**Background**

Chip makers polish wafers on a rotating polyurethane pad. Slurry and debris glaze the pad, and the removal rate falls. We need a diamond pad conditioner disk to cut the pad open again, supplied in a pack that takes it safely to the cleanroom. It is a consumable. We expect to sell 20,000 a year.

**Goals**

- Keep the pad cutting for at least 40 hours in oxide slurry without losing diamonds. One loose crystal scratches wafers.
- On the flat working area, the diamond tips lie in one plane within 60 µm.
- The grit can be seen through the closed pack, and nothing touches it.
- The pack can be turned over without the disk coming loose. A gloved hand can take the disk out without touching the grit.
- A pack that is not properly shut must be plain to see.
- The pack costs no more than 2 dollars, with its tooling paid off in the first year.

**Constraints**

- The polisher's holder has a flat plate, three M3 screws at 120° on an 88 mm circle, standing 3.5 to 4 mm out, and three 5 mm pins on an 80 mm circle, midway between the screws, standing 3 mm out.
- Holder and rinse cup fix the outside diameter at 100 ± 0.1 mm. The highest tips stand 6.5 to 6.9 mm from the holder plate.
- The arm carries a disk of up to 450 g.
- Downforce is 30 to 113 N, speed up to 120 rpm.
- The disk meets slurry of pH 1.5 to 11, hydrogen peroxide and deionised water at 20 to 60 °C.
- The closed pack fits a shelf slot 155 mm square and 20 mm high.

The designer's answer:

**What the pad does to the disk**

The worst downforce is 113 N. I assume a friction coefficient of 0.6 on the pad, so the drag is 0.6 × 113 = 68 N. On a ring of grit with a mean radius of about 36 mm, that makes 2.5 N m, or about 31 W at 120 rpm. These are small loads for a 100 mm metal disk. The hard part is keeping every crystal in place, in slurry, for 40 hours.

**A ring of grit, not a full face**

Grit could cover the whole face. The downforce would then be shared among a third more crystals, and each would cut less deeply. I sink the middle by 1 mm over a diameter of 46 mm and put the grit between 47 and 93 mm. That leaves π/4 × (93² − 47²) = 5,060 mm², loaded at up to 22 kPa.

A square outer edge would dig into the pad's grooves. The rim therefore has a bevel 4 mm wide and 1.5 mm high, and the land rolls into it over an 8 mm radius. The land is flat out to 89 mm. The outermost crystals sit about 0.2 mm lower, so the pad meets them gradually.

**Holding the diamonds**

Electroplated nickel is the first option. It grips a crystal by shape alone, so it has to climb well past the middle. With two thirds buried, a 0.18 mm crystal stands only 0.06 mm proud. A nickel braze with chromium, BNi-2, bonds to the diamond itself. It can stop at 0.10 mm and leave 0.08 mm to cut. I take the braze.

The crystals are 80/100 mesh, about 0.18 mm, on a square grid of 0.5 mm. That is four per mm², close to 20,000 in all. Each may float 0.12 mm off its point along either axis in the furnace. Centres then stay at least 0.5 − 0.24 = 0.26 mm apart, just over the crystal's diagonal of 0.25 mm. On a 0.4 mm grid, neighbours could touch. Between crystals on their points there are lanes of 0.25 to 0.32 mm, depending on how the crystals lie turned, for slurry and swarf. If a tenth of the tips cut, each bears about 113 / 2,000 = 0.06 N.

Acid slurry dissolves nickel, which would free the diamonds late in life. A diamond-like carbon coat of about 2 µm goes over the steel, braze and grit after brazing.

**A base that survives the furnace and the arm**

The braze melts at 971 to 999 °C, so the disk goes to 1,000 °C in vacuum for 10 minutes. That is only 1 °C above full melting, and the usual brazing range starts at about 1,010 °C, so the setting must be raised or proved in furnace trials before release. Molybdenum expands much less than steel and would put less strain on the diamonds as it cools. The base has a volume of 48 cm³, which in molybdenum weighs 490 g, over the arm's limit. In stainless steel 316L it weighs 384 g, and it stands up well to the slurry under the carbon. I accept that steel will warp slightly.

The base is 6.5 mm thick. With 0.10 mm of braze and 0.08 mm of tip, the working height is 6.68 mm.

**Blind holes for the holder**

Through holes would let slurry into the threads and break up the grit. All six holes are blind, from the back. The M3 threads are full to 4 mm in flat-bottomed holes of 5.5 mm, which leaves about 1 mm of steel under the land. The shortest screw engages 3.25 mm past the mouth chamfer, just over one diameter.

The pin recesses are reamed to 5.1 mm and 3.5 mm deep, over a 4.9 mm pilot that goes to 4 mm. The 0.1 mm of clearance lets each pin place the disk within 0.05 mm, before errors of hole position. The torque goes through friction: three screws at 1 kN each, with a coefficient of 0.15, hold 450 N, or 20 N m at the 44 mm radius. The pins are a backup.

**A pack that grips only the rim**

A foam-lined carton could fit the slot: with 6 mm of foam on each side it is 6.7 + 12 = 18.7 mm high before its walls. But it hides the grit and rests foam on it. A clear tray and lid do neither, and fit in 18 mm.

The lid could hold the disk down, but then the disk would fall out whenever the pack was opened upside down. The tray does it instead. Four nubs centre the rim with about 0.2 mm of play at their foot. A lip on each reaches 0.4 mm over the rim and presses on its upper corner. The outer 2.5 mm of the bevel carries no braze, so the lips stay about 1.8 mm from it even where its edge is wavy. The tips lie 3.8 mm below the tray's deck and 4.8 mm below the lid.

A push of roughly 15 N in the middle could bring a flat lid down to the grit. The lid therefore has a dimple 40 mm across, which hangs 1 mm above the disk's bare middle. Pressed, it lands there while the lid around it is still 3.8 mm above the tips. Its wall stays about 3 mm from the innermost crystals. The dimple's flat floor carries a round label of 36 mm. A label of 92 × 54 mm on top of the lid would have more room for print, but would hide most of the front half of the grit.

Two finger reliefs of 31 mm let finger and thumb reach the rim. They reach 64 mm from the centre. On the axes they would break through the tray's wall, which stands about 62 mm out at most near the top, so they lie on a diagonal, where the corners have room.

**A lid that shows when it is open**

On a square tray, a lid turned by 90° would sit down over the tray with its beads against plain walls. The walls are therefore 3 mm longer one way than the other, and a turned lid perches more than 10 mm high. Turned by 180° it closes as normal. Four beads in the front and back walls snap into grooves. They are 1.1 mm deep, and after 0.2 mm of play they overlap the tray wall by 0.9 mm at their own height. Each flange has a thumb notch 30 mm wide that bares the other flange as a tab.

**Making 20,000 a year**

*Base.* It is laser-cut from plate, turned on both sides, drilled, reamed and tapped, stress relieved, then ground on both faces. Nothing is cut after brazing, so all its shape is finished before the furnace. The recess corner has a 0.5 mm radius for the turning tool.

*Tray and lid.* I put two injection moulds of this size at about 50,000 dollars, or 2.50 dollars a pack in the first year. That alone breaks the 2 dollar limit. Thermoforming 0.5 mm PETG needs only simple one-sided tools. It asks for drafted walls (5° outside, 3° in the pocket), rounded edges, a flat flange to trim on, and snaps shallow enough to strip.

*Label.* It is die-cut from white card stock, 0.15 mm thick. Card can shed fibres, so it must give way to a cleanroom-grade film if the pack is to be opened inside.

*Bought.* The braze comes as a die-cut ring of BNi-2 tape, and the diamonds come loose by the carat.

**Order of assembly**

1. Lay the braze ring on the clean base.
2. Drop the crystals through an etched template, one to a hole, and press them to one height with a flat plate.
3. Braze, cool slowly, wash and coat, with the threads and pin recesses masked.
4. Label the loose lid, so that nobody presses the dimple down on the disk later.
5. Stand the tray on a nest that carries the pocket floor, which is otherwise 5.5 mm off the table, and press the disk in by its bare centre until the lips snap.
6. Snap the lid on by its edges.

**Check against the brief**

- Diameter: met at 100 mm nominal; turning must hold ± 0.1 mm.
- Height over the tips: met, 6.68 mm against 6.5 to 6.9 mm. That leaves 0.18 mm below and 0.22 mm above for errors of base, braze and grit.
- Disk mass: met, about 388 g with the braze, against 450 g.
- Holder fit: met in nominal size, for this pattern only. Both circles match, the thread is full to 4 mm for screws of up to 4 mm, and the recesses are 3.5 mm deep for 3 mm pins. Whether all three pins enter together isn't shown: the position tolerance of the recesses must be worked out from the holder's own and the 0.05 mm of play a side. Another polisher needs other holes.
- Downforce, torque and speed: met at the screws, 450 N against 68 N and 20 N m against 2.5 N m. The disk is round with evenly spaced holes, so 120 rpm adds no load of note. The bond of each crystal is to be tested.
- 40 hours without losing diamonds, and resistance to slurry: to be tested.
- Tips within 60 µm: to be tested. Brazing crowns the disk by an estimated 16 to 27 µm. Grinding the land slightly hollow can offset this, set on first articles.
- Grit visible: met all round, as the 36 mm label stays over the bare 46 mm middle. This leaves less room for print.
- Grit untouched: met as the closed pack stands, with 4.8 mm over the tips. Met also for a push in the middle of the lid: the dimple lands on the bare middle after 1 mm, which leaves 4.8 − 1 = 3.8 mm. Pushes straight over the grit are to be tested.
- Turning over: to be tested. The lips should hold about 60 N against a weight of 3.8 N, but they depend on forming accuracy. At ± 0.75 mm across the lips they would barely catch, so the 99.2 mm across them must be gauged. A hard drop upside down may still free the disk, so the pack ships bagged and in foam.
- Taking out by gloved hand: to be tested. Lifting one side first needs an estimated 30 N, and a thumb under the pocket floor helps.
- Pack not shut: met for a turned lid, which perches more than 10 mm high. A straight lid that has not snapped stands less high, and how plainly it shows is to be tested.
- Pack size: met, 140 × 140 × 18 mm in a slot of 155 × 155 × 20 mm.
- Pack cost: not costed. Thermoforming, thin sheet and a plain die-cut label serve it. Quotes are still needed for the parts and the tooling, which, spread over 20,000 packs, must together stay within 2 dollars a pack.

design.py (build123d, millimetres) builds the pieces and their assembly, and ends with product, the parts list, where each made piece names the folder of its shop programs. Its other words: bodies: what moves as one, the first standing still; joins: how the copies of a body hold; joints: a tree, each at 0 in the pose drawn; after: joints that move first; holds_by: the pair that keeps a setting, or hand, or load; lifts_off: kept on by its weight, or free to be pulled out; loose: taken away before the rest moves; flexible: thin and springy; order: each copy with the way it comes from, and how far; show: about six seconds of the product at work; comes_out: pulls right out; part_of: the larger machine; yearly: how many are made in a year; spec: the ratings, loads, sizes and flows of such a product; turn: leaves its place by turning.

FILE: design.py
"""Diamond pad conditioner disk for CMP, grit up in its clear shipping pack."""
from math import atan, atan2, ceil, degrees, hypot, radians, sqrt, tan
from random import Random

from build123d import *


# Base
DISK_D, DISK_T = 100, 6.5
LAND_D, BEVEL_H = 92, 1.5  # the bevel's height
SHOULDER_R = 8  # the land rolls into the bevel, so that the outer crystals meet the pad gently
BEVEL_ANGLE = atan(2 * BEVEL_H / (DISK_D - LAND_D))
SHOULDER_AT = LAND_D / 2 - SHOULDER_R * tan(BEVEL_ANGLE / 2)
RECESS_D, RECESS_EDGE = 46, 0.3
RECESS_DEPTH, RECESS_R = 1, 0.5
BACK_EDGE, MOUTH = 0.5, 0.25  # chamfers of the back and of its holes
SCREW_PCD, SCREWS = 88, 3  # for the holder's screws
THREAD_D, THREAD_PITCH, THREAD_DEPTH, CORE_DEPTH = 3, 0.5, 4, 5.5  # ISO metric M3, full thread to its depth in a flat-bottomed hole
PIN_PCD, PINS, PIN_ANGLE = 80, SCREWS, 60  # for the holder's drive pins, one between each two screws, so that the threads line up at every seating
PIN_D, PIN_DEPTH, PILOT_D, PILOT_DEPTH = 5.1, 3.5, 4.9, 4  # reamed, a slip fit on ISO 2338 pins of 5, blind
CORE_D = THREAD_D - THREAD_PITCH

# Abrasive layer
GRIT, GRIT_PROUD = 0.18, 0.08
GRIT_PITCH, GRIT_ANGLE, GRIT_DRIFT = 0.5, 25, 0.12  # the template's square grid, and how far a crystal floats off it in the furnace
BRAZE_T, BRAZE_MARGIN = GRIT - GRIT_PROUD, 0.2  # the braze buries over half of each crystal
GRIT_OD, BRAZE_OD, BRAZE_ID = 93, 95, RECESS_D + 2 * (RECESS_EDGE + BRAZE_MARGIN)
ROLL_R, ROLL_WAVE, ROLL_POINTS = 0.6, 0.3, 90  # the filler runs down the shoulder and freezes in a wavy roll
FILM, FILM_STRIP = 0.01, 12 * GRIT_PITCH  # the carbon overcoat of 2 microns, drawn thicker and in strips that meet

# Pack
WALL, DRAFT, PLAY = 0.5, 5, 0.2
FLANGE, FLANGE_R = 140, 7
NOTCH_R, NOTCH_DEPTH, NOTCH_Y = 34, 3.5, 15  # thumb notches in the left edge: one in each flange bares the other flange as a tab
FOOT_X, FOOT_Y = 125, 122  # underside of the tray's wall: oblong, so that the lid goes home only where its beads meet the grooves
CORNER_R, EDGE_R, FOOT_R = 7, 1.5, 2
DECK_Z, LID_Z = 16.5, 18
SEAT_Z = 6  # keeps the grit well under the deck, on which a pressed lid comes to lie
POCKET_D, POCKET_DRAFT, POCKET_R, POCKET_BLEND = 104, 3, 0.6, 2.5
RELIEF_D, RELIEF_AT, RELIEF_ANGLE, RELIEF_BLEND = 31, 48.5, 45, 1.5  # finger and thumb take the disk by its rim
NUB_D, NUB_PROUD, NUBS = 24, 1.3, 4  # they centre the disk by its rim
LIP_L, LIP_R, LIP_CATCH, LIP_PRESS = 3, 1.5, 0.4, 0.15  # a lip on each nub snaps over the bare bevel and presses the disk on its seat
LIP_BLEND = 4.5  # the lip runs out into the wall, which springs back without a crease
BEAD_L, BEAD_SPAN, BEAD_Z = 9, 78, 12  # snap beads in the front and back walls
BEAD_R, BEAD_DEPTH, BEAD_BLEND = 2.3, 1.1, 0.5
DIMPLE_D, DIMPLE_R, DIMPLE_GAP = 40, 1, 1  # a lid pressed in the middle lands on the disk's bare recess and not on the grit
DIMPLE_Z = SEAT_Z + DISK_T - RECESS_DEPTH + DIMPLE_GAP + WALL
LABEL_D, LABEL_T = 36, 0.15  # on the dimple's flat floor, where it hides no grit
BED = 3  # plate under a pack form


def make_base():
    rim, recess, floor = DISK_D / 2, RECESS_D / 2, DISK_T - RECESS_DEPTH
    with BuildPart() as base:
        with BuildSketch(Plane.XZ) as section:
            Polygon((0, 0), (rim - BACK_EDGE, 0), (rim, BACK_EDGE), (rim, DISK_T - BEVEL_H), (LAND_D / 2, DISK_T),
                    (recess + RECESS_EDGE, DISK_T), (recess, DISK_T - RECESS_EDGE), (recess, floor), (0, floor), align=None)
            fillet(section.vertices().sort_by_distance((recess, floor, 0))[0], RECESS_R)
            fillet(section.vertices().sort_by_distance((LAND_D / 2, DISK_T, 0))[0], SHOULDER_R)
        revolve(axis=Axis.Z)
        with Locations(Plane.XY.rotated((180, 0, 0))):
            with PolarLocations(SCREW_PCD / 2, SCREWS):
                CounterSinkHole(THREAD_D / 2, THREAD_D / 2 + MOUTH, THREAD_DEPTH, 90)
                Hole(CORE_D / 2, CORE_DEPTH)
            with PolarLocations(PIN_PCD / 2, PINS, PIN_ANGLE):
                CounterSinkHole(PIN_D / 2, PIN_D / 2 + MOUTH, PIN_DEPTH, 90)
                Hole(PILOT_D / 2, PILOT_DEPTH)
    return base.part


def on_face(x, y, lift):
    """The place so far over the land or its shoulder, with Z square to them."""
    past, radius = max(hypot(x, y) - SHOULDER_AT, 0), SHOULDER_R + lift
    rise = sqrt(radius ** 2 - past ** 2)
    return Pos(x, y, rise - SHOULDER_R) * Rot(Z=degrees(atan2(y, x))) * Rot(Y=degrees(atan2(past, rise)))


def crown(lift):
    """The section of the grit band, up to a face that lies so far over land and shoulder."""
    with BuildSketch() as section:
        with Locations((SHOULDER_AT, -SHOULDER_R)):
            Circle(SHOULDER_R + lift)
            Rectangle(SHOULDER_AT, SHOULDER_R + lift, align=(Align.MAX, Align.MIN))
        with Locations((BRAZE_ID / 2, -BEVEL_H / 2)):
            Rectangle((GRIT_OD - BRAZE_ID) / 2, BEVEL_H, align=Align.MIN, mode=Mode.INTERSECT)
    return section.sketch


def make_braze_ring():
    """As it leaves the furnace: draped over the shoulder, with a rolled, wavy edge."""
    flow = Random(1)
    edge = [Vector(BRAZE_OD / 2 + flow.uniform(-ROLL_WAVE, ROLL_WAVE), 0).rotate(Axis.Z, 360 * i / ROLL_POINTS) for i in range(ROLL_POINTS)]
    section, base = crown(BRAZE_T), Pos(Z=-DISK_T) * make_base()
    with BuildPart() as ring:
        with BuildSketch(Plane.XY.offset(on_face(GRIT_OD / 2, 0, BRAZE_T).position.Z)):
            with BuildLine():
                Spline(edge, periodic=True)
            make_face()
            Circle(GRIT_OD / 2, mode=Mode.SUBTRACT)
        extrude(amount=-BEVEL_H)
        fillet(ring.faces().sort_by(Axis.Z)[-1].outer_wire().edges(), ROLL_R)
        with BuildSketch(Plane.XZ):
            add(section)
        revolve(axis=Axis.Z)
        add(base, mode=Mode.SUBTRACT)
    return ring.part


def grit_places():
    """Where the crystals of a quarter stand: each near its point of the grid, and turned as it fell."""
    fall, count, places = Random(2), round(GRIT_OD / 2 / GRIT_PITCH), []
    for cell in range(count ** 2):
        x, y = ((k + 0.5) * GRIT_PITCH + fall.uniform(-GRIT_DRIFT, GRIT_DRIFT) for k in divmod(cell, count))
        if BRAZE_ID / 2 + GRIT < hypot(x, y) < GRIT_OD / 2 - GRIT:
            places.append(on_face(x, y, BRAZE_T + FILM / 2) * Rot(Z=fall.uniform(0, 90)))
    return places


def make_diamond_grit():
    """The single layer of crystals, point up, with the carbon film that runs over and between them."""
    places, section, quarter = grit_places(), crown(BRAZE_T + FILM) - crown(BRAZE_T), []
    with BuildPart() as crystal:  # its root, which reaches down through the braze to the steel, is not drawn
        Wedge(GRIT, GRIT_PROUD, GRIT, *[GRIT / 2] * 4, rotation=(90, 0, 0), align=(Align.CENTER, Align.MIN, Align.CENTER))
    for k in range(ceil(GRIT_OD / 2 / FILM_STRIP)):
        with BuildPart() as strip:
            with BuildSketch(Plane.XZ):
                add(section)
            revolve(axis=Axis.Z, revolution_arc=90)
            with Locations((k * FILM_STRIP, 0, -BEVEL_H)):
                Box(FILM_STRIP, DISK_D, DISK_T, align=Align.MIN, mode=Mode.INTERSECT)
            with Locations([at for at in places if at.position.X // FILM_STRIP == k]):
                add(crystal.part, clean=False)
        quarter += strip.solids()
    return Compound([turn * strip for turn in PolarLocations(0, 4, GRIT_ANGLE) for strip in quarter])


def bead(length, radius):
    """A round-ended bead along Y."""
    with BuildPart() as part:
        with BuildSketch():
            SlotCenterToCenter(length, 2 * radius, rotation=90)
            split(bisect_by=Plane.YZ)
        revolve(axis=Axis.Y)
    return part.part


def pack_form(grow, flange_z, top_z, notch_y):
    """All that lies under one face of the tray or lid; grow is its distance from the tray's underside, notch_y the place of its thumb notch."""
    bead_y = FOOT_Y / 2 - BEAD_Z * tan(radians(DRAFT)) + BEAD_R - BEAD_DEPTH
    groove = bead(BEAD_L, BEAD_R - grow)
    with BuildPart() as form:
        with BuildSketch():
            RectangleRounded(FOOT_X + 2 * grow, FOOT_Y + 2 * grow, CORNER_R + grow)
        extrude(amount=top_z, taper=DRAFT)
        fillet(form.edges().group_by(Axis.Z)[-1], EDGE_R + grow)
        with BuildSketch(Plane.XY.offset(-BED)):
            RectangleRounded(FLANGE, FLANGE, FLANGE_R)
            with Locations((NOTCH_DEPTH - NOTCH_R - FLANGE / 2, notch_y)):
                Circle(NOTCH_R, mode=Mode.SUBTRACT)
        extrude(amount=BED + flange_z)
        flange = form.faces().filter_by(Plane.XY).sort_by(Axis.Z)[1]
        fillet(flange.inner_wires()[0].edges(), FOOT_R - grow)
        with Locations((0, 0, BEAD_Z)), PolarLocations(bead_y, 2, 90), GridLocations(0, BEAD_SPAN, 1, 2):
            add(groove, mode=Mode.SUBTRACT)
        front, back = form.faces().filter_by(lambda face: len(face.inner_wires()) == 2)
        fillet((front.inner_wires() + back.inner_wires()).edges(), BEAD_BLEND + grow)
    return form.part


def tray_form(grow, lip_extra=0):
    """The tray's underside (grow 0) or top (grow WALL), with the disk's pocket; lip_extra sets the lips further in."""
    under = WALL - grow
    lip = bead(LIP_L, LIP_R - under)
    lip_z = SEAT_Z + DISK_T - BEVEL_H + sqrt((LIP_R - LIP_PRESS) ** 2 - (LIP_R - LIP_CATCH) ** 2)
    with BuildPart() as pocket:
        with BuildSketch(Plane.XY.offset(SEAT_Z - under)) as outline:
            Circle(POCKET_D / 2 + under)
            with PolarLocations((POCKET_D + NUB_D) / 2 - NUB_PROUD, NUBS):
                Circle(NUB_D / 2 - under, mode=Mode.SUBTRACT)
            fillet(outline.vertices(), POCKET_BLEND + under)
            with PolarLocations(RELIEF_AT, 2, RELIEF_ANGLE):
                Circle(RELIEF_D / 2 + under)
            fillet(outline.vertices(Select.LAST), RELIEF_BLEND - under)
        extrude(amount=DECK_Z - SEAT_Z)
        draft(pocket.faces().filter_by(GeomType.CYLINDER), Plane.XY.offset(DECK_Z - under), -POCKET_DRAFT)
    with BuildPart() as form:
        add(pack_form(grow, grow, DECK_Z - under, -NOTCH_Y))
        add(pocket.part, mode=Mode.SUBTRACT)
        *_, (seat,), (deck,) = form.faces().filter_by(Plane.XY).group_by(Axis.Z)
        fillet(seat.edges(), POCKET_R + under)
        fillet(deck.inner_wires().edges(), POCKET_R + grow)
        with Locations((0, 0, lip_z)), PolarLocations(DISK_D / 2 - LIP_CATCH - lip_extra + LIP_R, NUBS):
            add(lip)
        fillet(form.edges(Select.NEW), LIP_BLEND + under)
    return form.part


def lid_form(grow):
    """The lid's inside (grow 0) or outside (grow WALL), with the dimple over the disk's bare middle."""
    under, depth = WALL - grow, LID_Z - DIMPLE_Z
    radius = DIMPLE_D / 2 + under
    with BuildPart() as form:
        add(pack_form(WALL + PLAY + grow, WALL + grow, LID_Z - under, NOTCH_Y))
        with Locations((0, 0, DIMPLE_Z - under)):
            Cone(radius, radius + depth * tan(radians(DRAFT)), depth, align=(Align.CENTER, Align.CENTER, Align.MIN), mode=Mode.SUBTRACT)
        fillet(form.faces().filter_by(Plane.XY).sort_by(Axis.Z)[-2].edges(), DIMPLE_R + under)
        fillet(form.faces().filter_by(Plane.XY).sort_by(Axis.Z)[-1].inner_wires().edges(), DIMPLE_R + grow)
    return form.part


def make_tray():
    with BuildPart() as tray:
        add(tray_form(WALL))
        add(tray_form(0), mode=Mode.SUBTRACT)
    return tray.part


def make_lid():
    with BuildPart() as lid:
        add(lid_form(WALL))
        add(lid_form(0), mode=Mode.SUBTRACT)
    return lid.part


def make_label():
    with BuildPart() as label:
        with BuildSketch():
            Circle(LABEL_D / 2)
        extrude(amount=LABEL_T)
    return label.part


if __name__ == "__main__":
    assembly = Compound(children=[
        Location((0, 0, SEAT_Z)) * make_base(),  # Base-1
        Location((0, 0, SEAT_Z + DISK_T)) * make_braze_ring(),  # Braze ring-1
        Location((0, 0, SEAT_Z + DISK_T)) * make_diamond_grit(),  # Diamond grit-1
        Location((0, 0, 0)) * make_tray(),  # Tray-1
        Location((0, 0, 0)) * make_lid(),  # Lid-1
        Location((0, 0, DIMPLE_Z)) * make_label(),  # Label-1
    ])

UP, LID_LIFT, DISK_LIFT = [0, 0, 1], 130, 25
DISK = ["Base-1", "Braze ring-1", "Diamond grit-1"]
product = {
    "name": "CMP diamond pad conditioner disk in its pack",
    "yearly": 20000,
    "part_of": "CMP polisher",  # the disk only; the pack stays outside the machine
    "pieces": {
        "Base": {"folder": "base", "material": "stainless steel 316L", "finish": "#4a4d49 dlc"},
        # Filler and grit are carbon coated with the base, after brazing
        "Braze ring": {"bought": f"BNi-2 (AMS 4777) brazing tape, die-cut preform, {BRAZE_OD:g} x {BRAZE_ID:g} x {BRAZE_T:g} as fused",
                       "material": "nickel alloy BNi-2", "finish": "#2c2d2b dlc"},
        "Diamond grit": {"bought": "synthetic diamond grit 80/100 mesh, loose, by the carat", "material": "diamond", "finish": "#363735 dlc"},
        "Tray": {"folder": "tray", "material": "PETG", "finish": "clear", "flexible": True},
        "Lid": {"folder": "lid", "material": "PETG", "finish": "clear", "flexible": True},
        "Label": {"folder": "label", "material": "card", "finish": "white"},
    },
    "bodies": {"tray": ["Tray-1"], "lid": ["Lid-1", "Label-1"], "disk": DISK},
    # The filler melts at 971 to 999 C: vacuum furnace, 1000 C for 10 minutes, grit up, cooled slowly
    "joins": [["Braze ring-1", "Base-1", "braze"], ["Braze ring-1", "Diamond grit-1", "braze"], ["Label-1", "Lid-1", "glue"]],
    "joints": [
        {"name": "open", "type": "slide", "on": "tray", "moves": "lid", "at": [0, 0, LID_Z], "axis": UP, "range": [0, LID_LIFT],
         "loose": True, "holds_by": ["Lid-1", "Tray-1"]},  # the lid snaps on by four beads and is peeled off by its tab
        {"name": "take", "type": "turn-slide", "on": "tray", "moves": "disk", "at": [0, 0, SEAT_Z], "axis": UP,
         "range": {"slide": [0, DISK_LIFT], "turn": [0, 360]}, "comes_out": True, "lifts_off": True, "holds_by": ["Tray-1", "Base-1"], "after": {"open": LID_LIFT}},
    ],
    "order": [
        # About 20,000 crystals drop through an etched template, one to a hole, and a flat plate presses them into the tape to one height
        {"group": "disk", "steps": [{"put": ["Base-1"]}, {"put": ["Braze ring-1"], "from": UP, "travel": 10}, {"put": ["Diamond grit-1"], "from": UP, "travel": 10}]},
        {"group": "lid", "steps": [{"put": ["Lid-1"]}, {"put": ["Label-1"], "from": UP, "travel": 10}]},  # labelled first, so that the dimple isn't pressed down on the disk
        {"put": ["Tray-1"]},
        {"put": ["@disk"], "from": UP, "travel": 20},
        {"put": ["@lid"], "from": UP, "travel": 25},
    ],
    "show": [{"move": {"open": LID_LIFT}, "seconds": 1.5}, {"move": {"take.slide": DISK_LIFT}, "seconds": 1.5}, {"move": {"take.turn": 360}, "seconds": 3}],
    "spec": {
        "size": [FLANGE, FLANGE, LID_Z], "grams": 425,  # with the pack
        "rpm": 120, "range_c": [20, 60],  # of the disk in use
        "mates": [["Base-1", f"PCD {SCREW_PCD}"], ["Base-1", f"M{THREAD_D}"], ["Base-1", f"PCD {PIN_PCD}"]],
        "wetted": DISK, "meets": ["CMP slurry pH 1.5 to 11", "H2O2", "DI water"],
        "loads": [{"on": "Base-1", "newtons": 113, "way": [0, 0, -1]}],  # the pad's push on the grit, borne in use by the holder and not the tray
    },
}
